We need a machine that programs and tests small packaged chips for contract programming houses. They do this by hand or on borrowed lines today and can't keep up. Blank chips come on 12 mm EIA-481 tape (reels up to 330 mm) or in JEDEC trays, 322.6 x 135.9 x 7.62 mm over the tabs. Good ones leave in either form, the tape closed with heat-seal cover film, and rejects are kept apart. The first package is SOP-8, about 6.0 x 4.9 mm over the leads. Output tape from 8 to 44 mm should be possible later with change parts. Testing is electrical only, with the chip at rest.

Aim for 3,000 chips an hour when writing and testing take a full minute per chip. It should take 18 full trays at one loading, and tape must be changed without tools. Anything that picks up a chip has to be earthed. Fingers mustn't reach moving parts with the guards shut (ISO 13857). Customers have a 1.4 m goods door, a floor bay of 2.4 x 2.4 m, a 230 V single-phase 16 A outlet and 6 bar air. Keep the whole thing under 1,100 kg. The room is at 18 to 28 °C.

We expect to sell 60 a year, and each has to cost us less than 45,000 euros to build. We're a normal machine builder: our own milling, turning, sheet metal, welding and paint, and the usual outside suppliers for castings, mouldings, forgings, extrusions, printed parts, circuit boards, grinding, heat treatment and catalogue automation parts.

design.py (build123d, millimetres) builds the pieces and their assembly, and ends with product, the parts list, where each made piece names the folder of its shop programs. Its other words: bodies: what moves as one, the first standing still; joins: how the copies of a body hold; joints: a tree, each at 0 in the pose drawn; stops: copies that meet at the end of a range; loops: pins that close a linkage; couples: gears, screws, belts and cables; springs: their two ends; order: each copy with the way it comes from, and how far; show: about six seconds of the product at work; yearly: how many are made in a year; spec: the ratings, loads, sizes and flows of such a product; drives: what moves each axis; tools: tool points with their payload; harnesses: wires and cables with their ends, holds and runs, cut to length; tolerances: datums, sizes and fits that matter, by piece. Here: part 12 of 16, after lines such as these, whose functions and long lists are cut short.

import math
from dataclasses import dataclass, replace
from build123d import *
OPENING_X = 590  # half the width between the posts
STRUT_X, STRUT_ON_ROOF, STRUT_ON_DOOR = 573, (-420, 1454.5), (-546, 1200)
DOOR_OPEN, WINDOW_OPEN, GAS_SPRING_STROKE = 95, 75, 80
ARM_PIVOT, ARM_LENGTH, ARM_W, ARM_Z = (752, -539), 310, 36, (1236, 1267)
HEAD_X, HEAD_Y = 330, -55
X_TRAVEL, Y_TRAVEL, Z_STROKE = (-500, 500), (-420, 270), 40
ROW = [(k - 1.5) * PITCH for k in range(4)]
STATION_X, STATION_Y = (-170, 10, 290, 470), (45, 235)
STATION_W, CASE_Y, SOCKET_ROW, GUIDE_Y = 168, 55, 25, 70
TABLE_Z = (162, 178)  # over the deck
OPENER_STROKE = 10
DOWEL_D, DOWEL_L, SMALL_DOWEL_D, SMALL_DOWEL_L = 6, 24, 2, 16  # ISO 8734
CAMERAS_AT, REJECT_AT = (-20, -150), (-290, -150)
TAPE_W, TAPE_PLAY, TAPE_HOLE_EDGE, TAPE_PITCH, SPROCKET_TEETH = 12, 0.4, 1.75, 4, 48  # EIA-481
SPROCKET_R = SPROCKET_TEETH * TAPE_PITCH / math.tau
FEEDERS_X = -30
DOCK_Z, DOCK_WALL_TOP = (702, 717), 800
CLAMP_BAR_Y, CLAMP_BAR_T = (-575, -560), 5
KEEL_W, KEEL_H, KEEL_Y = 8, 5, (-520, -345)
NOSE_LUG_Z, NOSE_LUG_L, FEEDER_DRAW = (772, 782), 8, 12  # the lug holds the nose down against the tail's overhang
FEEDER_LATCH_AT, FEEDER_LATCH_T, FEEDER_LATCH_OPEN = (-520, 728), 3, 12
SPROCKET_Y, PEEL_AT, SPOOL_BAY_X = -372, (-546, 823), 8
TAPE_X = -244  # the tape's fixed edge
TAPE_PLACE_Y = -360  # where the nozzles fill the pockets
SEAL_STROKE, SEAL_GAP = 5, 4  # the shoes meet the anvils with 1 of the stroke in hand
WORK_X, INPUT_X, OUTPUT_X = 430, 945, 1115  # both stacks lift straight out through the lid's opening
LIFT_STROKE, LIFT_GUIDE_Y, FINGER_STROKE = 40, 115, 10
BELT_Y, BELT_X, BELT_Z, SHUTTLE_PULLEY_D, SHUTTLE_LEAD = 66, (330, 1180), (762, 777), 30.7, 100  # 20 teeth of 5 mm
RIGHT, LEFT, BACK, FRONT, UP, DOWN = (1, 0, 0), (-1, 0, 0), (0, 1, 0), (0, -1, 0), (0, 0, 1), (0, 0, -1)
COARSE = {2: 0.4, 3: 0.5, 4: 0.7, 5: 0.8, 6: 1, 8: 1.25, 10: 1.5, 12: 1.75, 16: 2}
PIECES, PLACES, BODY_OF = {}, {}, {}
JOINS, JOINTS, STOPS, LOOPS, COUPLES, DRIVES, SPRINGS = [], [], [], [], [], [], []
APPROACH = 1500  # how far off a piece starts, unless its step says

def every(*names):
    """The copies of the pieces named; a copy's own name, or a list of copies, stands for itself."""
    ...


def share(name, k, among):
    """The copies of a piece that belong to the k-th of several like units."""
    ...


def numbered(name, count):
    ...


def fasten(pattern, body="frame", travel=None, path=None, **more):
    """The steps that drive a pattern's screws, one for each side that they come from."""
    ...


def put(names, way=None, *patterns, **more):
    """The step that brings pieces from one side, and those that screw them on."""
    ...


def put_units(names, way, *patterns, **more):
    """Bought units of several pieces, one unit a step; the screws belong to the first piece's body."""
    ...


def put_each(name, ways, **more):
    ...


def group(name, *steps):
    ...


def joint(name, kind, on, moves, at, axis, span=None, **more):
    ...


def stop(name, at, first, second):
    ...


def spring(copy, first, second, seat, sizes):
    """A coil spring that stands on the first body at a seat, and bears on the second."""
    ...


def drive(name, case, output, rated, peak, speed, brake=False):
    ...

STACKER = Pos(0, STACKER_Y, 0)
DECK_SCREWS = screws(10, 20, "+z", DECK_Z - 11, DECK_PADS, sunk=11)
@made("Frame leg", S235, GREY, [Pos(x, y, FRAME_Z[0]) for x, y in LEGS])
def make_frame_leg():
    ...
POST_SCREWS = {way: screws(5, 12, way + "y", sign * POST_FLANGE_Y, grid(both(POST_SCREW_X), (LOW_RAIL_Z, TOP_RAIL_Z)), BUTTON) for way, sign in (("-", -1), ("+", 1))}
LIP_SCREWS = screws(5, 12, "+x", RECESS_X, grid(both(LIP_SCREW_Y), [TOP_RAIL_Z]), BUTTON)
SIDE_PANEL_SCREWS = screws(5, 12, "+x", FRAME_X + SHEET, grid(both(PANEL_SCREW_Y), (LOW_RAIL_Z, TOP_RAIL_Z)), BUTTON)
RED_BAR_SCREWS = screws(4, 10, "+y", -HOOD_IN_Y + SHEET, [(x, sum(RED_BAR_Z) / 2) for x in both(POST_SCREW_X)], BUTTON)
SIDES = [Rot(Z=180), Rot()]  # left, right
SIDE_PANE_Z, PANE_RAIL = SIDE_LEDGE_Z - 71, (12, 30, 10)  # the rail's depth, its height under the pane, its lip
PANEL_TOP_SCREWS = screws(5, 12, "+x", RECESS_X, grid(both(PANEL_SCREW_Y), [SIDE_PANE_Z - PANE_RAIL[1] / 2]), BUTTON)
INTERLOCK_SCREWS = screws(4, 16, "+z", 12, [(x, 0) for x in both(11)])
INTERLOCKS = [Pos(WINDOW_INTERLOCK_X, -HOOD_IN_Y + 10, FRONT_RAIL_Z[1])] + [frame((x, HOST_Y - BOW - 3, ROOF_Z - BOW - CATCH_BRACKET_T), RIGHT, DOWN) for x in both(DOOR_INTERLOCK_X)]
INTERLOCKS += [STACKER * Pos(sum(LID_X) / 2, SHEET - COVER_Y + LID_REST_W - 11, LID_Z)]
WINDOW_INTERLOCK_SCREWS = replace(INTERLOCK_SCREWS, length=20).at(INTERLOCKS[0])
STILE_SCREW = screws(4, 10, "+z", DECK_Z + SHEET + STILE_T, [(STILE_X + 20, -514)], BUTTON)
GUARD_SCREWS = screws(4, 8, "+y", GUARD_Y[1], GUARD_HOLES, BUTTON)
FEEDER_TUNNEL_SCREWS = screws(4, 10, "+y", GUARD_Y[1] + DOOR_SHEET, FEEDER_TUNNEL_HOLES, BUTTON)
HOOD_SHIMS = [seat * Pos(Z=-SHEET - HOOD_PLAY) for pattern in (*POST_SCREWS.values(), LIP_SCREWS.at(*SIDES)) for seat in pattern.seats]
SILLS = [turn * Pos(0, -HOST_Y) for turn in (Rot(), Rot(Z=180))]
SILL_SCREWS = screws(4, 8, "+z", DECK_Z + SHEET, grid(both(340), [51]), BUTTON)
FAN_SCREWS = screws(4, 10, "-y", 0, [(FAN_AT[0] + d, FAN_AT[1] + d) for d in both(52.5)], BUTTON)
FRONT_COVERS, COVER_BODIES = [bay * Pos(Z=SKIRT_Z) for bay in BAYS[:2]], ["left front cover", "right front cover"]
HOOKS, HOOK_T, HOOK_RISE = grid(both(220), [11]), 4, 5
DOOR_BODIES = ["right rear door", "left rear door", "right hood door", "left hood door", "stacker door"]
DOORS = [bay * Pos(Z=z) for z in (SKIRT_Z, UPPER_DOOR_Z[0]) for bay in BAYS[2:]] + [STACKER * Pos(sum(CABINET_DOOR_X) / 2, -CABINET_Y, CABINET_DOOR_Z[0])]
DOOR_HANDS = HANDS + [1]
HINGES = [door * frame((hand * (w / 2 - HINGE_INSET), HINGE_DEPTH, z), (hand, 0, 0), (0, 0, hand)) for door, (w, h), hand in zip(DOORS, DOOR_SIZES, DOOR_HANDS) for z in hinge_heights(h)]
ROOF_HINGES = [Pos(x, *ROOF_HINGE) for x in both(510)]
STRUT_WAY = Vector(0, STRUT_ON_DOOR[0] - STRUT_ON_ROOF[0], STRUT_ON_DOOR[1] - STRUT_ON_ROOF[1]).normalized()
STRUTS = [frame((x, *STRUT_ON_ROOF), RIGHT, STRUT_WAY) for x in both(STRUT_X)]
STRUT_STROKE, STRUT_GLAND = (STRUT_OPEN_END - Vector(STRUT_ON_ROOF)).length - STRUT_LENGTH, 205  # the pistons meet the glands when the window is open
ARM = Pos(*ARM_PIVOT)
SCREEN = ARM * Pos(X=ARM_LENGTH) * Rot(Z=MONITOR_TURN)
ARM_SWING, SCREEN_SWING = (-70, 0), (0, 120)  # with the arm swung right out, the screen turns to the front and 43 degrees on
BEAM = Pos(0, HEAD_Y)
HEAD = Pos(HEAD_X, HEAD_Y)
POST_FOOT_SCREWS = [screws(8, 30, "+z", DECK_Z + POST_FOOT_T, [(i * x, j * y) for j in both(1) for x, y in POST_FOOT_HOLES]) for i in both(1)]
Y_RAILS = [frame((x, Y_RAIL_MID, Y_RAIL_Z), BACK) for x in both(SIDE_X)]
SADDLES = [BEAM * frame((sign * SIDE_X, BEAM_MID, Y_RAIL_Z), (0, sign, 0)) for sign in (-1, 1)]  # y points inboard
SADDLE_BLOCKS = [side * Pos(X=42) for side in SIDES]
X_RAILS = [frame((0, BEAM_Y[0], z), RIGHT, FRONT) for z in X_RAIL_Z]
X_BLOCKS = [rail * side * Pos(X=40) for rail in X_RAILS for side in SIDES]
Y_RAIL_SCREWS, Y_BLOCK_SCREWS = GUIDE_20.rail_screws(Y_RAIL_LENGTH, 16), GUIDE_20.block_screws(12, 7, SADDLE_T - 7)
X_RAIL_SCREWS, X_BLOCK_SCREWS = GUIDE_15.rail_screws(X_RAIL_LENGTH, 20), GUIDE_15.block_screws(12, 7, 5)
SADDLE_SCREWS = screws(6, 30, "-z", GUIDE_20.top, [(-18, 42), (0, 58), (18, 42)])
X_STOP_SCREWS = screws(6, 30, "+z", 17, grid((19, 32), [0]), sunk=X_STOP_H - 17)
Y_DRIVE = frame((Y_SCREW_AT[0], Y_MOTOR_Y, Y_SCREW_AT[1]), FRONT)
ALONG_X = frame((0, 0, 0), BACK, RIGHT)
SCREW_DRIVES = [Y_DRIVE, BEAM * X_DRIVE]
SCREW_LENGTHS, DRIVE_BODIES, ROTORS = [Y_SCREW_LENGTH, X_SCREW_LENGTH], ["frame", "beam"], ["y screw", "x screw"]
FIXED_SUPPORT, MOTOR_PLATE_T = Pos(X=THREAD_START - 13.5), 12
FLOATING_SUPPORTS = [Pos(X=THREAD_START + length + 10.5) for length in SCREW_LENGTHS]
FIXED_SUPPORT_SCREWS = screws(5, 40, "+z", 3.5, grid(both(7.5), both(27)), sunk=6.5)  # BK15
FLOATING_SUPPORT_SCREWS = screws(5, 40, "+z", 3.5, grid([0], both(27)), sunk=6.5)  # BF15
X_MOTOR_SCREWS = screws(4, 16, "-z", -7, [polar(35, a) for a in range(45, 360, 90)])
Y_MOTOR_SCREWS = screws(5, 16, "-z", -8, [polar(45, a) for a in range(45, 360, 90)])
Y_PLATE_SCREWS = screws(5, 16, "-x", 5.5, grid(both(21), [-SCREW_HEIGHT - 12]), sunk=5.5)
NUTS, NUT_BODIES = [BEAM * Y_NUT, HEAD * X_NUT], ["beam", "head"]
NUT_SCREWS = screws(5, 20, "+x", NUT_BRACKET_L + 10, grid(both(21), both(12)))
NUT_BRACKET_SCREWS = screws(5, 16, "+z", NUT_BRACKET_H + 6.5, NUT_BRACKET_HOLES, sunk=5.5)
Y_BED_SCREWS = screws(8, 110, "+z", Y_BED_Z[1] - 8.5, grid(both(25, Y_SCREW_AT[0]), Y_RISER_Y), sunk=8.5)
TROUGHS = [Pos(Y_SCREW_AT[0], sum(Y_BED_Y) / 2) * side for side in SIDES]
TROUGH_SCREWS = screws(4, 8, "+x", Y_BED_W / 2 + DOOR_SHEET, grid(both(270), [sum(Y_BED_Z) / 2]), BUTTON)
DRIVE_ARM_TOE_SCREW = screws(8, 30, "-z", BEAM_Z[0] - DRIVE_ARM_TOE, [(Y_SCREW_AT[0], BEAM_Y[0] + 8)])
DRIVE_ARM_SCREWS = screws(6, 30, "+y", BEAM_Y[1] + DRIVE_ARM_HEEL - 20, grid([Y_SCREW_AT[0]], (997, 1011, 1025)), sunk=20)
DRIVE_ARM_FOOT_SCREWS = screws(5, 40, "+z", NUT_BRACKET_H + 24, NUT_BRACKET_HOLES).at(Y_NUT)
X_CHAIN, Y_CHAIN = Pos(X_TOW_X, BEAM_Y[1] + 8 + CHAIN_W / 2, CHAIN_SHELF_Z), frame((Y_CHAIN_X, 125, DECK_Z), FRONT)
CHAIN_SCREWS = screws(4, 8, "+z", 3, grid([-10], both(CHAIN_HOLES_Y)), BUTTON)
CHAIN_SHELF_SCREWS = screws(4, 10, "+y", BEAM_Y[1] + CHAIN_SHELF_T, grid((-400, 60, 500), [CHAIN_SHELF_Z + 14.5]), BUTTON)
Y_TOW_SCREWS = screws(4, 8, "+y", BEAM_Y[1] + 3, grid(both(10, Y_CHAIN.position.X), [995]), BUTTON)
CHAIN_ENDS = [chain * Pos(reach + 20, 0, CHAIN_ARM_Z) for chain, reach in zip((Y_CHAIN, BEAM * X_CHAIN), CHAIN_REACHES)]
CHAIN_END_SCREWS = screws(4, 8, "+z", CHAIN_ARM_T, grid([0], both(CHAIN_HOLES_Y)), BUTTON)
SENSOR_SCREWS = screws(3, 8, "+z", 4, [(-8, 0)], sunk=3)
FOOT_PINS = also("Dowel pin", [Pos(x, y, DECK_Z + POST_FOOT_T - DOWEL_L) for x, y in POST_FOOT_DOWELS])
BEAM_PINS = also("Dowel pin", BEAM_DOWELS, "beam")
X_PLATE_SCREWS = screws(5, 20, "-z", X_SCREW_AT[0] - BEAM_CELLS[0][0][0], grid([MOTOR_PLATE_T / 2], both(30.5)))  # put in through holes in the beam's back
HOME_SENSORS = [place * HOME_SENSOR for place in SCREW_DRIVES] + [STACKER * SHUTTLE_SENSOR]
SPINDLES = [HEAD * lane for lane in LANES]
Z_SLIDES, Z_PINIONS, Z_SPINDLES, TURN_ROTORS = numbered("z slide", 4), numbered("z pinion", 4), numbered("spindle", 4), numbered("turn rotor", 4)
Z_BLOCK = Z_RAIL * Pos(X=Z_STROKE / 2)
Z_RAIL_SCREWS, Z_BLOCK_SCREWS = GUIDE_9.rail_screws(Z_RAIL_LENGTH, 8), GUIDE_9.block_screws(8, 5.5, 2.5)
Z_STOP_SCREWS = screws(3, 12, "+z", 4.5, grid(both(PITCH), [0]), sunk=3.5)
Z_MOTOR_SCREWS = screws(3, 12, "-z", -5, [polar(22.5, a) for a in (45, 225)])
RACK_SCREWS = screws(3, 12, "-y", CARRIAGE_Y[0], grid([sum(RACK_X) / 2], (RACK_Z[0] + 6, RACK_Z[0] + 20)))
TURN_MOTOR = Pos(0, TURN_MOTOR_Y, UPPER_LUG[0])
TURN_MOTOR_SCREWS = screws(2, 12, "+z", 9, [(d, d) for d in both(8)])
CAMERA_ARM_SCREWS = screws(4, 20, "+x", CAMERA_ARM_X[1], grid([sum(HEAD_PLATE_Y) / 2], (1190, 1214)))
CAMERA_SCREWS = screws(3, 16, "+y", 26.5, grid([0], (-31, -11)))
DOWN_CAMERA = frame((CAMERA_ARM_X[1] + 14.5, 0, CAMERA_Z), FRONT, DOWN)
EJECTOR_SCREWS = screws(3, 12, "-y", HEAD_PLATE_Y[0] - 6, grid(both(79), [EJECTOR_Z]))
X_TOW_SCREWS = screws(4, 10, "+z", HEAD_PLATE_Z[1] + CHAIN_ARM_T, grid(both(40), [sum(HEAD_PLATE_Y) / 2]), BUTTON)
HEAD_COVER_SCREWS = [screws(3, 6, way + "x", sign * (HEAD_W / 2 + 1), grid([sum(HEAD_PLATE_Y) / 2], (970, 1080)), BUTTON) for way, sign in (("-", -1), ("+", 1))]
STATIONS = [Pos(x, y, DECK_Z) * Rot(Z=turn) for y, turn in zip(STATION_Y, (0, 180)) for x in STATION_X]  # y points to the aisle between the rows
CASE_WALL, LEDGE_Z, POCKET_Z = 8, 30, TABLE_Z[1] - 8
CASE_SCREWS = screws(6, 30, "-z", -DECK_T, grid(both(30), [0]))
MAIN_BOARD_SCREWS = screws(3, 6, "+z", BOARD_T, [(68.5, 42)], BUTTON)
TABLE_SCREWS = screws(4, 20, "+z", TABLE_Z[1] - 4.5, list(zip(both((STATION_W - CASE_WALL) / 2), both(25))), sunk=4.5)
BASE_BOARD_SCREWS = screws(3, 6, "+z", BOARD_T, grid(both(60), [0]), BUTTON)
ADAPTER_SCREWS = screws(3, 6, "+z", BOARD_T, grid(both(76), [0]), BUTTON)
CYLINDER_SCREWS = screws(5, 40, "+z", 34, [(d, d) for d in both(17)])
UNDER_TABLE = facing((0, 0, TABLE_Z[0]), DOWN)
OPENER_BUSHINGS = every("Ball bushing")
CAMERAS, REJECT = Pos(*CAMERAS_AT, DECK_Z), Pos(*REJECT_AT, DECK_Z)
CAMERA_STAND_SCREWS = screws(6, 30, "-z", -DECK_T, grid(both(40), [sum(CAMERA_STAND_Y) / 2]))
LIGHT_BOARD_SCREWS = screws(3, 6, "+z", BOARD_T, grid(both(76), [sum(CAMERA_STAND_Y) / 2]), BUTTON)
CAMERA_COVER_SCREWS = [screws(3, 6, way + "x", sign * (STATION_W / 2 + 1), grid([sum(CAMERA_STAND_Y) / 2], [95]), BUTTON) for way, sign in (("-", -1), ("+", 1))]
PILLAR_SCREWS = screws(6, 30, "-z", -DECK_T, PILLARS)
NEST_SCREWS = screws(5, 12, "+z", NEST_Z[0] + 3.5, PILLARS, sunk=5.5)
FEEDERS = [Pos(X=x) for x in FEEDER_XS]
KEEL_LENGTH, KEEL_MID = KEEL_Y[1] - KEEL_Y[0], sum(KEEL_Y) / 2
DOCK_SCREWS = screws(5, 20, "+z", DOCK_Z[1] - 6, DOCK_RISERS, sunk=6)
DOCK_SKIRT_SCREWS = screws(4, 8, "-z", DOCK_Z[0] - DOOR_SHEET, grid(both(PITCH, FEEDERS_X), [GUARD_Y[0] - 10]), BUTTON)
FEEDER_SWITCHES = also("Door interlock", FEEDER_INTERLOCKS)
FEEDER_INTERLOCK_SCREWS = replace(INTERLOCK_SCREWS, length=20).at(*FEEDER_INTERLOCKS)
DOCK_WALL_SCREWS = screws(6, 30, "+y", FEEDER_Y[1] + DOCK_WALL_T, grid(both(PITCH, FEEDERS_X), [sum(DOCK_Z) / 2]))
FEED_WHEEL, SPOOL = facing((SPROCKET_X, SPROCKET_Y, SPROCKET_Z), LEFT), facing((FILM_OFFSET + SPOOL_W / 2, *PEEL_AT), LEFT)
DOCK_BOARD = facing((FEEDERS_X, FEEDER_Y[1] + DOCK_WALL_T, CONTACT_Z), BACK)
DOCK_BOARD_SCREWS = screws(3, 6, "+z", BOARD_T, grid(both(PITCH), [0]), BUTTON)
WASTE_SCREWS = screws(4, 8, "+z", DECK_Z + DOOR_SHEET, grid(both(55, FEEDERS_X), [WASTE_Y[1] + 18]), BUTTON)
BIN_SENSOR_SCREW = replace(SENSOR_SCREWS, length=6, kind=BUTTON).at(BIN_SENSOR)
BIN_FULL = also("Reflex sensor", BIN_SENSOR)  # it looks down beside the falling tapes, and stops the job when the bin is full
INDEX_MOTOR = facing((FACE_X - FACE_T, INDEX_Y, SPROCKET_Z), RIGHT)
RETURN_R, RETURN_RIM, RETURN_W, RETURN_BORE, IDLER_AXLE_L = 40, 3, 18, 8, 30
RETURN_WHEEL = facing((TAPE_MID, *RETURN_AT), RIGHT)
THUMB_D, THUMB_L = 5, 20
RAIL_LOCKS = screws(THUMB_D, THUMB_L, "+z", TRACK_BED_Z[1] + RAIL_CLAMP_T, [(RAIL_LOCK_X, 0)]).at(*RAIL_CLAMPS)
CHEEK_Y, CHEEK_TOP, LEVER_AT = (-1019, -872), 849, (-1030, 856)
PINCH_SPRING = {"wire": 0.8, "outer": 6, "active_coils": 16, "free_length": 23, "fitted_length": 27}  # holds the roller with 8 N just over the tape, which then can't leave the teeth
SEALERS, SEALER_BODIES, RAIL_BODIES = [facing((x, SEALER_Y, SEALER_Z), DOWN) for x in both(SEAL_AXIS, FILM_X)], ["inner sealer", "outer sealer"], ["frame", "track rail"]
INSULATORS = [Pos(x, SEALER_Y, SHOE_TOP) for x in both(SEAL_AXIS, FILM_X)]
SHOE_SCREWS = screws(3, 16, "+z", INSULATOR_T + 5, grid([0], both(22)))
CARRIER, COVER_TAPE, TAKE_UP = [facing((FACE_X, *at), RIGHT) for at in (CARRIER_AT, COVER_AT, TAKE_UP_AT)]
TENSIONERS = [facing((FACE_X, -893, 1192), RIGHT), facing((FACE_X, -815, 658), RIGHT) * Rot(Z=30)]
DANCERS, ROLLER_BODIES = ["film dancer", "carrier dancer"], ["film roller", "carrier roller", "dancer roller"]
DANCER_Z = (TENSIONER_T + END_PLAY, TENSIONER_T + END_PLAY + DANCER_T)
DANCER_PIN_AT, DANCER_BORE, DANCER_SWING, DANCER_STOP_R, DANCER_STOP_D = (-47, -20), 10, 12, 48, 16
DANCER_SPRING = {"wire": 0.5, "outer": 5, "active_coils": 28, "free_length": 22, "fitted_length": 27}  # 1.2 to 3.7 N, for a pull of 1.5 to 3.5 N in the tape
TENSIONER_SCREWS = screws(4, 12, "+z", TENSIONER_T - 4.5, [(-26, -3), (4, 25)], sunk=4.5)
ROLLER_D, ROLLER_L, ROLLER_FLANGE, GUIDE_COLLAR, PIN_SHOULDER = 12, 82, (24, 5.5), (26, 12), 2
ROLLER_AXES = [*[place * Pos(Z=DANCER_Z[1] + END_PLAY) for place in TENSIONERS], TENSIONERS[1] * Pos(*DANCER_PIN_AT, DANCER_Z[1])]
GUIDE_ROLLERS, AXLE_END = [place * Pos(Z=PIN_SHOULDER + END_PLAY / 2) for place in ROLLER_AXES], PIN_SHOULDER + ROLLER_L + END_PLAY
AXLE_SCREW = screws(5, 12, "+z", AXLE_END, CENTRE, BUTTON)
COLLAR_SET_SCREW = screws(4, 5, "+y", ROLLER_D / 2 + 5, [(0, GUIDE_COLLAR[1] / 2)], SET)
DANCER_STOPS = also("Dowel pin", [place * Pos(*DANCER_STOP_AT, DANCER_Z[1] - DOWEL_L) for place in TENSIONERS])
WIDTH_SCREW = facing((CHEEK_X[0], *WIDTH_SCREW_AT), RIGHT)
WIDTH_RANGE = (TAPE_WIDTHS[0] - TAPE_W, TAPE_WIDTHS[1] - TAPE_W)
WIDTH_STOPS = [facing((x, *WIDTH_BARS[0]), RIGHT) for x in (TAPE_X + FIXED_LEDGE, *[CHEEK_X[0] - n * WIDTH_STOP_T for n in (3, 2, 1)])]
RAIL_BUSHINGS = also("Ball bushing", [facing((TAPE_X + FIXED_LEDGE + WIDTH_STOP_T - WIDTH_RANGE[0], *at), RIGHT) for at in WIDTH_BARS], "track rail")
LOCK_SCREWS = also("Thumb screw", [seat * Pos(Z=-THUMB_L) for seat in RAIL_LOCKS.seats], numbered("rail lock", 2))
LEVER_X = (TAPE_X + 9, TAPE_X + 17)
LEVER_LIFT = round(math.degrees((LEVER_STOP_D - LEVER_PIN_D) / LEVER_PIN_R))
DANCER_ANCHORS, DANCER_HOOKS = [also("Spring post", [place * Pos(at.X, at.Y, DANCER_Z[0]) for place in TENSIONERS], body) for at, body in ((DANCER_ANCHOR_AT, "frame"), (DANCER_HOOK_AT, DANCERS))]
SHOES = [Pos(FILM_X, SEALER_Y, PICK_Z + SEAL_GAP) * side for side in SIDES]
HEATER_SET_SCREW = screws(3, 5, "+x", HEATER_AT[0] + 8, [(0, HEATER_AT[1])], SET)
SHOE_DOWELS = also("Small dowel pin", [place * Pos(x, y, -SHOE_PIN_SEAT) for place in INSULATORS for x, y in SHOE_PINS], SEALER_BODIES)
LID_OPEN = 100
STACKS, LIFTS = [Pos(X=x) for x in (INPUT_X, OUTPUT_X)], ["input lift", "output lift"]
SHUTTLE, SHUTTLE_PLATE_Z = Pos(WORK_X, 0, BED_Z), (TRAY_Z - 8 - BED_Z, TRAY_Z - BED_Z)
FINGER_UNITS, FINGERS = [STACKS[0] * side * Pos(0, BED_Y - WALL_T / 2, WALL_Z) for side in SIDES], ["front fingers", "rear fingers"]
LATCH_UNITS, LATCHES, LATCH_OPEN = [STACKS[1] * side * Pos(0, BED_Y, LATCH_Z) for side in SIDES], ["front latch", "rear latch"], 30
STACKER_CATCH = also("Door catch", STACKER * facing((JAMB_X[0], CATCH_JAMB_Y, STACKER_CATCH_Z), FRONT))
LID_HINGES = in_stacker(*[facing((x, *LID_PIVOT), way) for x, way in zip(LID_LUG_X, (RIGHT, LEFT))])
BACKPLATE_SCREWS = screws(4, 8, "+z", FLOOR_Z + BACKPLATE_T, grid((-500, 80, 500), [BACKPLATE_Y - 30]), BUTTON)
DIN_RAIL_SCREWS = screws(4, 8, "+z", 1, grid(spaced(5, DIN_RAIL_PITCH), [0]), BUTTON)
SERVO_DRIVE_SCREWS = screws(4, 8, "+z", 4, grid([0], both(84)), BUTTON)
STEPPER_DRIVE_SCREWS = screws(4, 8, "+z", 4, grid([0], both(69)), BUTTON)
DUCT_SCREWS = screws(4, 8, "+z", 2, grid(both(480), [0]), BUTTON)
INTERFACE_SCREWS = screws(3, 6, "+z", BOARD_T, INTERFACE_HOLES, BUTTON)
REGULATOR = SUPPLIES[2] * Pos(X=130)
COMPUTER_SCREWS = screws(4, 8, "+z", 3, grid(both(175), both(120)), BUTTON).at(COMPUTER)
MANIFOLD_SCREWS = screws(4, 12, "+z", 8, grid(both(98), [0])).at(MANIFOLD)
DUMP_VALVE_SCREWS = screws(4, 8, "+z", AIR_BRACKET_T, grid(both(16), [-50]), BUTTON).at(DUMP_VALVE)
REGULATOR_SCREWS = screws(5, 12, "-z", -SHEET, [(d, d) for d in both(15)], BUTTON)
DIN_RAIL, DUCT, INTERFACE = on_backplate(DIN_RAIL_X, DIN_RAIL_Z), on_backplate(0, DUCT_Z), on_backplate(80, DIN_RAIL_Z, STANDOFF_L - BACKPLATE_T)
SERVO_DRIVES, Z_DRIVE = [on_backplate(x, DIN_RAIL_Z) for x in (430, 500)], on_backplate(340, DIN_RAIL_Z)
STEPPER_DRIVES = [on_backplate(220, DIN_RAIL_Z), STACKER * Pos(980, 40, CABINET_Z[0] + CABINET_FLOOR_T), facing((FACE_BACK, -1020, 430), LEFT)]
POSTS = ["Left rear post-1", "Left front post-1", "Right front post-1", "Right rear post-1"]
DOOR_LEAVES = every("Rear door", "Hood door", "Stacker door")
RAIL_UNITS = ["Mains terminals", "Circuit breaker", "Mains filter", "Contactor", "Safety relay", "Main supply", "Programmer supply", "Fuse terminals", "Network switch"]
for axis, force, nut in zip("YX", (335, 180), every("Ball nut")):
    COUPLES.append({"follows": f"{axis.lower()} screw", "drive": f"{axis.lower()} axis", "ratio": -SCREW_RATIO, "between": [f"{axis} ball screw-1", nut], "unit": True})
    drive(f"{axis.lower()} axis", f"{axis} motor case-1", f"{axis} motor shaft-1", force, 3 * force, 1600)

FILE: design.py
for n, feeder in enumerate(FEEDERS, 1):
    joint(f"feeder {n}", "slide", "frame", f"feeder {n}", feeder * Pos(0, KEEL_MID, DOCK_Z[1]), FRONT, (0, FEEDER_DRAW), lifts_off=True, after={f"feeder latch {n}": FEEDER_LATCH_OPEN})  # it lifts off only once drawn back
    joint(f"feeder latch {n}", "hinge", f"feeder {n}", f"feeder latch {n}", PLACES["Feeder latch"][n - 1], LEFT, (0, FEEDER_LATCH_OPEN))
    stop(f"feeder {n}", 0, f"Feeder body-{n}", "Dock wall-1")
    stop(f"feeder {n}", FEEDER_DRAW, f"Feeder body-{n}", "Feeder dock-1")
    stop(f"feeder latch {n}", 0, f"Feeder latch-{n}", "Clamp bar-1")
    stop(f"feeder latch {n}", FEEDER_LATCH_OPEN, f"Feeder latch-{n}", f"Feeder body-{n}")
    for name, wheel, at in (("feed", "Feeder sprocket", FEED_WHEEL), ("peel", "Peel spool", SPOOL)):
        joint(f"{name} {n}", "hinge", f"feeder {n}", f"{name} rotor {n}", feeder * at, LEFT)
        drive(f"{name} {n}", f"Feeder body-{n}", f"{wheel}-{n}", 0.3, 0.6, 360)

joint("tape index", "hinge", "frame", "index rotor", INDEX_MOTOR, RIGHT)
drive("tape index", "Index motor case-1", "Index motor shaft-1", 0.3, 0.45, 360)
joint("pinch lever", "hinge", "frame", "pinch lever", (sum(LEVER_X) / 2, *LEVER_AT), LEFT, (0, LEVER_LIFT))
spring("Pinch spring-1", "frame", "pinch lever", PLACES["Pinch spring"][0], PINCH_SPRING)
for end in (0, LEVER_LIFT):
    stop("pinch lever", end, "Lever pin-1", "Face plate-1")
joint("take-up", "hinge", "frame", "take-up", TAKE_UP, RIGHT)
drive("take-up", "Take-up motor case-1", "Take-up motor shaft-1", 0.3, 0.3, 180)  # the clutch slips at this torque
joint("carrier reel", "hinge", "frame", "carrier reel", PLACES["Carrier reel"][0], RIGHT, holds_by=["Drag washer-1", "Carrier reel-1"])
joint("cover reel", "hinge", "frame", "cover reel", PLACES["Cover tape reel"][0], RIGHT, holds_by=["Drag washer-2", "Cover tape reel-1"])
for n, (dancer, place) in enumerate(zip(DANCERS, TENSIONERS), 1):
    joint(dancer, "hinge", "frame", dancer, place * Pos(Z=sum(DANCER_Z) / 2), LEFT, (0, DANCER_SWING))
    spring(f"Dancer spring-{n}", "frame", dancer, PLACES["Dancer spring"][n - 1], DANCER_SPRING)
    for end in (0, DANCER_SWING):
        stop(dancer, end, f"Dancer arm-{n}", DANCER_STOPS[n - 1])
for roller, on, place in zip(ROLLER_BODIES, ("frame", "frame", DANCERS[1]), GUIDE_ROLLERS):
    joint(roller, "hinge", on, roller, place * Pos(Z=ROLLER_L / 2), LEFT)
joint("return wheel", "hinge", "frame", "return wheel", RETURN_WHEEL, RIGHT)
UNLOCKED = dict.fromkeys(numbered("rail lock", 2), 180)
for n, (lock, seat) in enumerate(zip(UNLOCKED, RAIL_LOCKS.seats), 1):
    joint(lock, "screw", "frame", lock, seat, UP, (0, 360 * THUMB_L / COARSE[THUMB_D]), pitch=COARSE[THUMB_D], comes_out=True)
    stop(lock, 0, LOCK_SCREWS[n - 1], f"Rail clamp-{n}")
joint("track width", "slide", "frame", "track rail", WIDTH_STOPS[0], RIGHT, WIDTH_RANGE, holds_by=[LOCK_SCREWS[1], "Rail clamp-2"])
joint("width knob", "hinge", "frame", "width knob", WIDTH_SCREW, LEFT, [360 * w / COARSE[8] for w in WIDTH_RANGE], after=UNLOCKED)
COUPLES.append({"follows": "track width", "drive": "width knob", "ratio": COARSE[8] / 360, "between": ["Moving tape rail-1", "Width screw-1"]})
stop("track width", WIDTH_RANGE[0], RAIL_BUSHINGS[0], "Width stop-1")
stop("track width", WIDTH_RANGE[1], RAIL_BUSHINGS[0], "Width stop-2")
for n, (sealer, rail, under) in enumerate(zip(SEALER_BODIES, RAIL_BODIES, every("Anvil")), 1):
    joint(sealer, "slide", rail, sealer, SEALERS[n - 1], UP, (-SEAL_GAP, 0))
    stop(sealer, 0, f"Seal piston-{n}", f"Seal cylinder-{n}")
    stop(sealer, -SEAL_GAP, f"Sealing shoe-{n}", under)
    drive(sealer, f"Seal cylinder-{n}", f"Seal piston-{n}", 50, 62, 50)  # 68 N at 6 bar, less the return spring

joint("shuttle", "slide", "frame", "shuttle", STACKER * SHUTTLE, RIGHT, (0, OUTPUT_X - WORK_X))
stop("shuttle", 0, "Shuttle riser-1", "End buffer-1")
stop("shuttle", OUTPUT_X - WORK_X, "Shuttle riser-1", "End buffer-2")
joint("shuttle rotor", "hinge", "frame", "shuttle rotor", PLACES["Shuttle pulley"][0], UP)
joint("shuttle idler", "hinge", "frame", "shuttle idler", PLACES["Shuttle idler"][0], UP)
COUPLES.append({"follows": "shuttle rotor", "drive": "shuttle", "ratio": 360 / SHUTTLE_LEAD, "between": ["Shuttle pulley-1", "Belt clamp-1"], "belt": "Shuttle belt-1"})
COUPLES.append({"follows": "shuttle idler", "drive": "shuttle rotor", "between": ["Shuttle idler-1", "Shuttle pulley-1"], "belt": "Shuttle belt-1"})
drive("shuttle", "Shuttle motor case-1", "Shuttle motor shaft-1", 45, 65, 500)
for n, (lift, fingers, latch) in enumerate(zip(LIFTS, FINGERS, LATCHES), 1):
    joint(lift, "slide", "frame", lift, PLACES["Lift rod"][n - 1], UP, (0, LIFT_STROKE))
    drive(lift, f"Lift actuator-{n}", f"Lift rod-{n}", 200, 200, 40, brake=True)
    joint(fingers, "slide", "frame", fingers, PLACES["Finger slide"][n - 1], (FRONT, BACK)[n - 1], (0, FINGER_STROKE))
    drive(fingers, f"Finger cylinder-{n}", f"Finger slide-{n}", 32, 40, 100)
    joint(latch, "hinge", "frame", latch, PLACES["Stack latch"][n - 1], (RIGHT, LEFT)[n - 1], (0, LATCH_OPEN), holds_by="load")
    for end in (0, 1):
        stop(lift, end * LIFT_STROKE, f"Lift rod-{n}", f"Lift actuator-{n}")
        stop(fingers, end * FINGER_STROKE, f"Finger slide-{n}", f"Finger cylinder-{n}")
        stop(latch, end * LATCH_OPEN, f"Stack latch-{n}", f"Stack wall-{3 - n}")

joint("monitor arm", "hinge", "frame", "monitor arm", ARM * Pos(Z=ARM_Z[0]), UP, ARM_SWING, holds_by=["Friction washer-1", "Monitor arm-1"])
joint("monitor", "hinge", "monitor arm", "monitor", SCREEN * Pos(Z=ARM_Z[0]), UP, SCREEN_SWING, holds_by=["Friction washer-2", "Monitor arm-1"], after={"monitor arm": ARM_SWING[0]})
for end in (0, 1):
    stop("monitor arm", ARM_SWING[end], "Monitor arm-1", "Dowel pin-1")
    stop("monitor", SCREEN_SWING[end], "Monitor arm-1", "Dowel pin-2")
joint("tray lid", "hinge", "frame", "tray lid", LID_HINGES[0], LEFT, (0, LID_OPEN), holds_by=["Lid pivot-1", "Lid pivot barrel-1"], after={"monitor arm": ARM_SWING[0]})
stop("tray lid", 0, "Lid rib-1", "Lid rest-1")
stop("tray lid", LID_OPEN, "Lid rib-1", "Lid lug-1")
joint("front window", "hinge", "frame", "front window", ROOF_HINGES[0], LEFT, (0, WINDOW_OPEN), holds_by=["Gas spring tube-1", "Gas spring rod-1"])
for buffer in every("Window buffer"):
    stop("front window", 0, "Window grip-1", buffer)
stop("front window", WINDOW_OPEN, "Gas spring rod-1", "Gas spring tube-1")
for n, strut in enumerate(STRUTS, 1):
    joint(f"strut swing {n}", "hinge", "frame", f"strut tube {n}", strut, LEFT)
    joint(f"strut stroke {n}", "slide", f"strut tube {n}", f"strut rod {n}", strut, STRUT_WAY, (STRUT_STROKE - GAS_SPRING_STROKE, STRUT_STROKE))
    LOOPS.append({"between": [f"strut rod {n}", "front window"], "at": [strut.position.X, *STRUT_ON_DOOR], "axis": list(RIGHT)})
for n, cover in enumerate(COVER_BODIES, 1):
    joint(cover, "slide", "frame", cover, PLACES["Cover hook"][2 * n - 1], UP, (0, HOOK_RISE - 2), lifts_off=True)
    stop(cover, 0, f"Cover ledge-{n}", f"Cover hook-{2 * n}")
for k, (door, hand) in enumerate(zip(DOOR_BODIES, DOOR_HANDS)):
    joint(door, "hinge", "frame", door, HINGES[2 * k], (0, 0, hand), (0, DOOR_OPEN))
    stop(door, 0, DOOR_LEAVES[k], every("Door catch")[k + 2])


def nozzles(axis, value):
    return {f"{axis} axis {n}": value for n in (1, 2, 3, 4)}


def head_over(x, y):
    return {"x axis": x - HEAD_X, "y axis": y - HEAD_Y}


PICK_STROKE = Z_STROKE - 2  # down to the top of a chip
ROLLER_TURN = round(360 * SPROCKET_R / ROLLER_D)  # for half a turn of the sprocket

SHOW = [
    {"move": {"front window": WINDOW_OPEN, **head_over(FEEDERS_X, SPROCKET_Y - 28), **{f"{name} {n}": turn for n in (1, 2, 3, 4) for name, turn in (("feed", 15), ("peel", 51))}, "opener 2": OPENER_STROKE}, "seconds": 1.2},
    {"move": nozzles("z", -PICK_STROKE), "seconds": 0.3},
    {"move": nozzles("z", 0), "seconds": 0.3},
    {"move": {**head_over(*CAMERAS_AT), **nozzles("turn", 90)}, "seconds": 0.5},
    {"move": {**head_over(STATION_X[1], STATION_Y[0] - SOCKET_ROW), "opener 2": 0}, "seconds": 0.5},
    {"move": nozzles("z", -PICK_STROKE), "seconds": 0.3},
    {"move": nozzles("z", 0), "seconds": 0.3},
    {"move": {**head_over(STATION_X[3], STATION_Y[1] + SOCKET_ROW), "opener 2": OPENER_STROKE, "shuttle": OUTPUT_X - WORK_X}, "seconds": 1.4},
    {"move": nozzles("z", -PICK_STROKE), "seconds": 0.3},
    {"move": nozzles("z", 0), "seconds": 0.3},
    {"move": {**head_over(TAPE_X + TAPE_W / 2 + 1 - ROW[0], TAPE_PLACE_Y), **nozzles("turn", 0)}, "seconds": 0.7},
    {"move": {"z axis 1": -PICK_STROKE, **dict.fromkeys(SEALER_BODIES, -SEAL_GAP)}, "seconds": 0.3},
    {"move": {"z axis 1": 0, **dict.fromkeys(SEALER_BODIES, 0)}, "seconds": 0.3},
    {"move": {"tape index": 180, "return wheel": round(180 * SPROCKET_R / RETURN_R), "take-up": 90, "carrier reel": 25, "cover reel": 60,
              **dict.fromkeys(DANCERS, DANCER_SWING - 2), **dict(zip(ROLLER_BODIES, (ROLLER_TURN, ROLLER_TURN, -ROLLER_TURN))), "shuttle": 0, "front window": 0, **head_over(HEAD_X, HEAD_Y)}, "seconds": 1.4},
]

# ================================================================ order of assembly
LEFT_RIGHT = [LEFT, RIGHT]
UNDER_DECK, OVER_GANTRY = 150, 600  # how far off the screws start that go in inside the cabinet and the hood


def behind_bin(place):
    """The way out for the screws under a unit on the deck."""
    return [[0, 0, -50], [0, -place.position.Y, 0], [0, 0, 50 - UNDER_DECK]]


def station_steps(k):
    own, at = (lambda *names: [c for name in names for c in share(name, k, len(STATIONS))]), STATIONS[k]
    return group(
        f"programmer {k + 1}",
        put(own("Socket table")),
        put(own(OPENER_BUSHINGS), UP),
        put(own("Opener cylinder", "Opener piston"), DOWN, CYLINDER_SCREWS.at(at * UNDER_TABLE)),
        put(own("Base board"), UP, BASE_BOARD_SCREWS.at(at * Pos(Z=POCKET_Z))),
        group(f"opener {k + 1}", put(own("Opener cross bar")), put(own("Opener guide bar"), UP)),
        put(f"@opener {k + 1}", DOWN),
        group(f"case {k + 1}", put(own("Programmer case")), put(own("Programmer board"), BACK, MAIN_BOARD_SCREWS.at(at * Pos(Z=LEDGE_Z)))),
        put(f"@case {k + 1}", DOWN, TABLE_SCREWS.at(at)),
        group(f"adapter {k + 1}", put(own("Adapter board")), put(own("Chip socket"), UP)),
        put(f"@adapter {k + 1}", UP, ADAPTER_SCREWS.at(at * Pos(Z=TABLE_Z[1]))),
    ) + put(f"@programmer {k + 1}", UP) + fasten(CASE_SCREWS.at(at), path=behind_bin(at))


def feeder_steps(k):
    own = lambda *names: [c for name in names for c in share(name, k, len(FEEDERS))]
    return group(
        f"feeder {k + 1}",
        put(own("Feeder body", "Feeder tail", "Cradle arm", "Feeder keypad", "Feeder sprocket", "Peel spool", "Feeder latch")), put(own("Feeder tag"), BACK),
    ) + put(f"@feeder {k + 1}", path=[[0, -FEEDER_DRAW, 0], [0, 0, KEEL_H + CLAMP_BAR_T + 2], [0, -APPROACH, 0]])


def door_steps(k, way, *fittings):
    hinges = [put([f"Hinge leaf-{n}", f"Hinge arm-{n}"], -Vector(way)) for n in (2 * k + 1, 2 * k + 2)]
    return group(DOOR_BODIES[k], put(DOOR_LEAVES[k]), *hinges, put(f"Earth stud-{k + 1}", -Vector(way)), *fittings) + put(f"@{DOOR_BODIES[k]}", way)


def tensioner_steps(k):
    n, name = k + 1, f"tensioner {k + 1}"
    return group(
        name,
        put(f"Tensioner block-{n}"), put([DANCER_STOPS[k], DANCER_ANCHORS[k]], RIGHT),
        group(DANCERS[k], put(f"Dancer arm-{n}"), put([f"Tape guide pin-{n}", DANCER_HOOKS[k]], RIGHT)), put(f"@{DANCERS[k]}", RIGHT),
        put(f"Cover tape post-{n}", RIGHT), put(f"Dancer spring-{n}", RIGHT),
    ) + put(f"@{name}", RIGHT, TENSIONER_SCREWS.at(TENSIONERS[k]))


def roller_steps(k):
    name, axle = ROLLER_BODIES[k], ("Cover tape post-1", "Cover tape post-2", "Tape guide pin-2")[k]
    steps = group(name, put(f"Guide roller-{k + 1}"), put(f"Guide collar-{k + 1}", RIGHT, COLLAR_SET_SCREW.at(PLACES["Guide collar"][k])))
    return steps + put(f"@{name}", RIGHT, AXLE_SCREW.at(ROLLER_AXES[k]), body=[BODY_OF[axle]])


def sealer_steps(k):
    own, body = (lambda *names: [c for name in names for c in share(name, k, len(SEALERS))]), SEALER_BODIES[k]
    return group(
        body,
        put(own("Sealing shoe")), put(own(SHOE_DOWELS), UP), put(own("Cartridge heater"), BACK, HEATER_SET_SCREW.at(SHOES[k])), put(own("Shoe insulator"), UP),
        put(own("Seal piston", "Seal cylinder"), UP, SHOE_SCREWS.at(INSULATORS[k])),
    ) + put(f"@{body}", UP)


def screw_drive_steps(k, axis, way):
    at, body, along = SCREW_DRIVES[k], [DRIVE_BODIES[k]], SCREW_DRIVES[k].x_axis.direction
    return group(
        f"{axis} screw",
        put([f"{axis} ball screw", f"Ball nut-{k + 1}"]),
        put(f"Nut bracket-{k + 1}", -along, NUT_SCREWS.at(NUTS[k])),
        put([f"Fixed support-{k + 1}", f"Fixed support ring-{k + 1}"], -along),
        put([f"Floating support-{k + 1}", f"Floating support ring-{k + 1}"], along),
        put(f"Screw clip-{k + 1}", along),
        put(f"{axis} coupling", -along),
    ) + [
        *put(f"Home sensor-{k + 1}", way, SENSOR_SCREWS.at(HOME_SENSORS[k])),
        *put(f"@{axis} screw", way, FIXED_SUPPORT_SCREWS.at(at * FIXED_SUPPORT), FLOATING_SUPPORT_SCREWS.at(at * FLOATING_SUPPORTS[k]), body=body),
    ]


def shim_way(x, y, z):
    """Shims are slid in behind the hood's flanges from the middle of their side."""
    return (0, -math.copysign(1, y), 0) if abs(x) > OPENING_X else (-math.copysign(1, x), 0, 0)


BASE_STEPS = [
    *put("Frame leg-1"), *put(["Long tube-1", "Long tube-3"], RIGHT), *put("Frame leg-3", RIGHT),
    *put("Cross tube", BACK), *put("Cable strip", BACK), *put(["Long tube-2", "Long tube-4"], BACK), *put(["Frame leg-2", "Frame leg-4"], BACK),
    *put("Foot plate", DOWN), *put("Deck pad", UP), *put(["Cabinet floor", "Cover hook"], FRONT), *put("Earth stud-6", FRONT),
    *put("Bin roof", UP), *put("Waste duct", UP), *put(BIN_FULL, UP, BIN_SENSOR_SCREW),
    *put_units(["Caster fork", "Caster wheel"], DOWN)[:4],
    *put(every("Foot nut")[:4], DOWN), *put("Host foot", DOWN),
    *group(
        "backplate",
        put("Backplate"),
        put("Standoff", FRONT),
        put("Interface board", BACK, INTERFACE_SCREWS.at(INTERFACE)),
        put("DIN rail", BACK, DIN_RAIL_SCREWS.at(DIN_RAIL)),
        put(RAIL_UNITS, BACK),
        put("Wiring duct", BACK, DUCT_SCREWS.at(DUCT)),
        put(["Servo drive", "Z servo drive", "Turn drive"], BACK, SERVO_DRIVE_SCREWS.at(*SERVO_DRIVES, Z_DRIVE), STEPPER_DRIVE_SCREWS.at(STEPPER_DRIVES[0])),
    ),
    *put("@backplate", BACK, BACKPLATE_SCREWS),
    *put(["Dump valve", "Valve manifold", "Computer"], FRONT, DUMP_VALVE_SCREWS, COMPUTER_SCREWS), *fasten(MANIFOLD_SCREWS, travel=80),
    *put("Deck", UP, DECK_SCREWS),
]

GANTRY_STEPS = [
    *[step for k in (0, 1) for step in group(f"side frame {k + 1}", put(f"Side beam-{k + 1}"), put([f"Rail seat-{k + 1}", *share("Y stop block", k, 2)], UP), put(share("Gantry post", k, 2), DOWN), put(share("Post foot", k, 2), DOWN))
      + put(f"@side frame {k + 1}", UP, *POST_FOOT_SCREWS[k].singly())],
    *[step for n, front, back in ((1, 2, 1), (2, 3, 4)) for step in group(f"Y guide {n}", put(f"Y rail-{n}"), put(f"Y block-{front}", FRONT), put(f"Y block-{back}", BACK))
      + put(f"@Y guide {n}", UP) + fasten(Y_RAIL_SCREWS.at(Y_RAILS[n - 1]), aside={f"Y block-{front}": [0, 20, 0], f"Y block-{back}": [0, 55, 0]})],
    *put(FOOT_PINS, UP),
    *put(["End damper-1", "End damper-3"], BACK, travel=20), *put(["End damper-2", "End damper-4"], FRONT, travel=20),
    *put("Y bed riser", UP), *put("Y screw bed", UP, Y_BED_SCREWS),
    *screw_drive_steps(0, "Y", UP),
    *put("Y motor plate", BACK, Y_PLATE_SCREWS.at(Y_DRIVE)), *put(["Y motor case", "Y motor shaft"], BACK, Y_MOTOR_SCREWS.at(Y_DRIVE * ALONG_X)),
    *put("Screw guard", UP, TROUGH_SCREWS.at(*TROUGHS)),
    *[step for k in range(len(STATIONS)) for step in station_steps(k)],
    *put("Pressing plate", UP), *put("Plate nut", UP),
    *put("Y energy chain", UP, CHAIN_SCREWS.at(Y_CHAIN)),
    *put("Drive arm", UP, DRIVE_ARM_FOOT_SCREWS.at(BEAM)),
    *put("Saddle", UP, Y_BLOCK_SCREWS.at(*SADDLE_BLOCKS).at(*SADDLES)),
    *group("beam", put("Cross beam"), put("X rail", FRONT, X_RAIL_SCREWS.at(*X_RAILS).at(BEAM)), put(["X block-1", "X block-3"], RIGHT), put(["X block-2", "X block-4"], RIGHT)),
    *put("@beam", UP, SADDLE_SCREWS.at(*SADDLES), body=["beam"]), *put(BEAM_PINS, path=[[0, 0, -2 * DOWEL_L], [0, -200, 0], [0, 0, OVER_GANTRY]]),
    *fasten(DRIVE_ARM_SCREWS.at(BEAM), "beam"), *fasten(DRIVE_ARM_TOE_SCREW.at(BEAM), "beam"),
    *put("X stop block", FRONT, X_STOP_SCREWS.at(*PLACES["X stop block"])), *put("End damper-5", RIGHT, travel=20), *put("End damper-6", LEFT, travel=20),
    *screw_drive_steps(1, "X", FRONT),
    *group("X motor", put("X motor plate"), put(["X motor case", "X motor shaft"], LEFT, X_MOTOR_SCREWS.at(SCREW_DRIVES[1] * ALONG_X))),
    *put("@X motor", FRONT, X_PLATE_SCREWS.at(SCREW_DRIVES[1]), body=["beam"], travel=120), *put("X coupling shell", FRONT, travel=60),
    *put("Chain shelf", BACK, CHAIN_SHELF_SCREWS.at(BEAM)),
    *group("Y tow", put("Beam cable channel"), put("Chain end-1", DOWN, CHAIN_END_SCREWS.at(CHAIN_ENDS[0]))), *put("@Y tow", BACK, Y_TOW_SCREWS.at(BEAM), body=["beam"]),
]

HEAD_STEPS = [
    *put("Head plate", FRONT, X_BLOCK_SCREWS.at(*X_BLOCKS).at(HEAD), NUT_BRACKET_SCREWS.at(NUTS[1])),
    *put("Z rail", FRONT, Z_RAIL_SCREWS.at(*PLACES["Z rail"])),
    *put("Z block", UP),
    *put("Z stop bar", FRONT, Z_STOP_SCREWS.at(*PLACES["Z stop bar"])),
    *put_units(["Z motor case", "Z motor shaft"], BACK, Z_MOTOR_SCREWS.at(*PLACES["Z motor case"])),
    *put("Z pinion", FRONT),
    *[step for k, n in enumerate((1, 2, 3, 4)) for step in group(
        f"spindle {n}",
        put(f"Z carriage-{n}"),
        put([f"Turn motor case-{n}", f"Turn motor shaft-{n}"], None, TURN_MOTOR_SCREWS.at(SPINDLES[k] * TURN_MOTOR), path=[[0, 0, -21], [40, 0, 0]]),
        group(f"shaft {n}", put(f"Spindle-{n}"), put([f"Spindle bearing outer-{2 * n - 1}", f"Spindle bearing inner-{2 * n - 1}"], UP)), put(f"@shaft {n}", DOWN),
        put([f"Spindle bearing outer-{2 * n}", f"Spindle bearing inner-{2 * n}"], UP),
        put([f"Spindle pulley-{n}", f"Turn motor pulley-{n}"], UP),
        put(f"Turn belt-{n}", in_place="wound"),
        put(f"Z rack-{n}", BACK, RACK_SCREWS.at(SPINDLES[k])),
    ) + put(f"@spindle {n}", FRONT, Z_BLOCK_SCREWS.at(SPINDLES[k] * Z_BLOCK), body=[Z_SLIDES[k]])],
    *put("Rotary union", UP),
    *[step for n in (1, 2, 3, 4) for step in group(f"nozzle {n}", put(f"Nozzle-{n}"), put(f"Nozzle spring-{n}", DOWN), put(f"Nozzle tip-{n}", DOWN), put(f"Nozzle pin-{n}", FRONT), put(f"Nozzle ring-{n}", UP)) + put(f"@nozzle {n}", DOWN, travel=15)],
    *group("head camera", put("Camera arm"), put("Down camera", RIGHT, CAMERA_SCREWS.at(HEAD * DOWN_CAMERA))), *put("@head camera", RIGHT, CAMERA_ARM_SCREWS.at(HEAD), body=["head"]),
    *put("Ejector manifold", FRONT, EJECTOR_SCREWS.at(HEAD)),
    *put("X energy chain", UP, CHAIN_SCREWS.at(BEAM * X_CHAIN)),
    *group("X tow", put("Head cable tray"), put("Chain end-2", DOWN, CHAIN_END_SCREWS.at(CHAIN_ENDS[1]))), *put("@X tow", UP, X_TOW_SCREWS.at(HEAD), body=["head"]),
    *put("Head cover", FRONT, *[s.at(HEAD) for s in HEAD_COVER_SCREWS]),
]

DECK_STEPS = [
    *group("cameras", put("Camera stand"), put("Up camera", FRONT, CAMERA_SCREWS.at(*PLACES["Up camera"])), put("Light board", UP, LIGHT_BOARD_SCREWS.at(*PLACES["Light board"]))),
    *put("@cameras", UP), *fasten(CAMERA_STAND_SCREWS.at(CAMERAS), path=behind_bin(CAMERAS)), *put("Camera cover", FRONT, *[s.at(CAMERAS) for s in CAMERA_COVER_SCREWS]),
    *put("Nest pillar", UP), *fasten(PILLAR_SCREWS.at(REJECT), path=behind_bin(REJECT)), *put("Reject nest", UP, NEST_SCREWS.at(REJECT)), *put("Chip tray-1", UP),
    *put("Dock riser", UP),
    *group("dock", put("Feeder dock"), put("Dock skirt", DOWN, DOCK_SKIRT_SCREWS), put("Dock wall", BACK, DOCK_WALL_SCREWS),
           put("Dock board", BACK, DOCK_BOARD_SCREWS.at(DOCK_BOARD)), put(FEEDER_SWITCHES, UP, FEEDER_INTERLOCK_SCREWS)),
    *put("@dock", UP, DOCK_SCREWS),
    *group("waste chute", put("Waste chute"), put("Waste apron", FRONT)), *put("@waste chute", UP, WASTE_SCREWS), *put("Waste bin", FRONT),
    *put(["Dock post", "Track pillar"], UP),
]

HOOD_STEPS = [
    *group(
        "hood",
        put("Roof"), put("Roof bow", DOWN), put("Strut hanger", DOWN), put("Catch bracket", DOWN), put(POSTS, DOWN),
        put_each("Side header", LEFT_RIGHT), put_each("Arch corner", [LEFT, LEFT, RIGHT, RIGHT]),
        put("Crown band", DOWN), put(["Corner bevel-2", "Corner bevel-4"], DOWN), put(["Corner bevel-1", "Corner bevel-3"], DOWN), put("Plinth band", DOWN),
        put("Front rail", DOWN), put("Interlock pad", BACK, travel=100), put("Panel stile", FRONT), put("Front panel", FRONT), put("Earth stud-7", RIGHT, travel=200), put_each("Pane rail", [RIGHT, LEFT], travel=60),
        group("pod", put("Switch pod"), put(["Pod cap", "Pod backing"], (-1, 1, 0))), put("@pod", (1, -1, 0)),
        put("Red bar", FRONT), fasten(RED_BAR_SCREWS, path=[[0, 60, 0], [0, 0, -APPROACH]]), put("Window buffer", FRONT),
        put("Door interlock-1", UP, WINDOW_INTERLOCK_SCREWS), put(every("Door interlock")[1:3], DOWN, INTERLOCK_SCREWS.at(*INTERLOCKS[1:3])),
        *[put(f"{name}-{n}", path=[[0, 0, PANE_RAIL[2] + 1], [x, 0, 0]]) for name in ("Side window tape", "Side window") for n, x in ((1, 60), (2, -60))], put("Feeder guard", BACK, GUARD_SCREWS, travel=60),
        put("Feeder tunnel", BACK, FEEDER_TUNNEL_SCREWS, travel=80),
        put("Switch plate", FRONT), put(["Power switch", "Push button", "USB socket", "Wrist strap jack", "Stop guard-1"], FRONT),
        put("Emergency stop-1", FRONT), put(["Panel nut-1", "Panel nut-7"], BACK, travel=60),
        put(["Tower base", "Green lamp", "Yellow lamp", "Red lamp"], UP), put("Panel nut-3", DOWN, travel=20),
        group("front window", put("Window header"), put("Window frame", DOWN), put_each("Window cheek", LEFT_RIGHT), put("Window grip", DOWN),
              put_units(["Roof hinge leaf", "Roof hinge base"], UP), put("Front window tape", FRONT), put("Front window", FRONT), put("Interlock actuator-1", BACK)),
        put("@front window", FRONT),
        put_units(["Gas spring tube", "Gas spring rod"], [RIGHT, LEFT], travel=60),
        put(["Strut pivot-1", "Strut pivot-3"], RIGHT, travel=40), put(["Strut pivot-2", "Strut pivot-4"], LEFT, travel=40),
    ),
    *[step for sill, place in zip(every("Sill"), SILLS) for step in put(sill, -place.y_axis.direction, SILL_SCREWS.at(place))],
    *put("@hood", UP), *put_each("Hood shim", [shim_way(*shim.position) for shim in HOOD_SHIMS], travel=30),
    *[step for pattern in (*POST_SCREWS.values(), LIP_SCREWS.at(*SIDES)) for step in fasten(pattern)], *fasten(STILE_SCREW, path=[[0, 0, 200], [0, APPROACH, 0]]),
    *put(every("Door catch")[:2], FRONT), *put(every("Door catch")[2:6], BACK),
    *[step for n, cover in enumerate(COVER_BODIES, 1) for step in group(cover, put(f"Front cover-{n}"), put(f"Cover ledge-{n}", BACK)) + put(f"@{cover}", path=[[0, 0, HOOK_RISE], [0, -APPROACH, 0]])],
    *[step for k in (0, 1) for step in door_steps(k, BACK, put(f"Cabinet fan-{k + 1}", FRONT, FAN_SCREWS.at(DOORS[k])))],
    *group("supply panel", put("Left side panel"), put("Earth stud-8", RIGHT), put(["Isolator", "Mains inlet", "Air inlet"], LEFT), put(every("Panel nut")[3:6], RIGHT),
           put("Filter regulator", LEFT, REGULATOR_SCREWS.at(REGULATOR))),
    *put("@supply panel", LEFT), *put("Right side panel", RIGHT, SIDE_PANEL_SCREWS.at(*SIDES), PANEL_TOP_SCREWS.at(*SIDES)),
]

STACKER_STEPS = [
    *group(
        "stacker",
        put("Cabinet base"), put("Foot bar", DOWN), put("Foot boss", DOWN), put(["Cabinet upright", "Earth stud-9"], UP), put("Top bar", UP), put("Cabinet shell", RIGHT), put("Cabinet wall", LEFT),
        put_units(["Caster fork", "Caster wheel"], DOWN)[4:], put(every("Foot nut")[4:], DOWN), put("Stacker foot", DOWN),
        put(STACKER_CATCH, FRONT), door_steps(4, FRONT),
        put("Stacker drive", UP, STEPPER_DRIVE_SCREWS.at(STEPPER_DRIVES[1])),
        put("Stop guard-2", RIGHT), put("Emergency stop-2", RIGHT), put("Panel nut-2", path=[[-45, 0, 0], [0, -100, 0], [0, 0, 300]]),
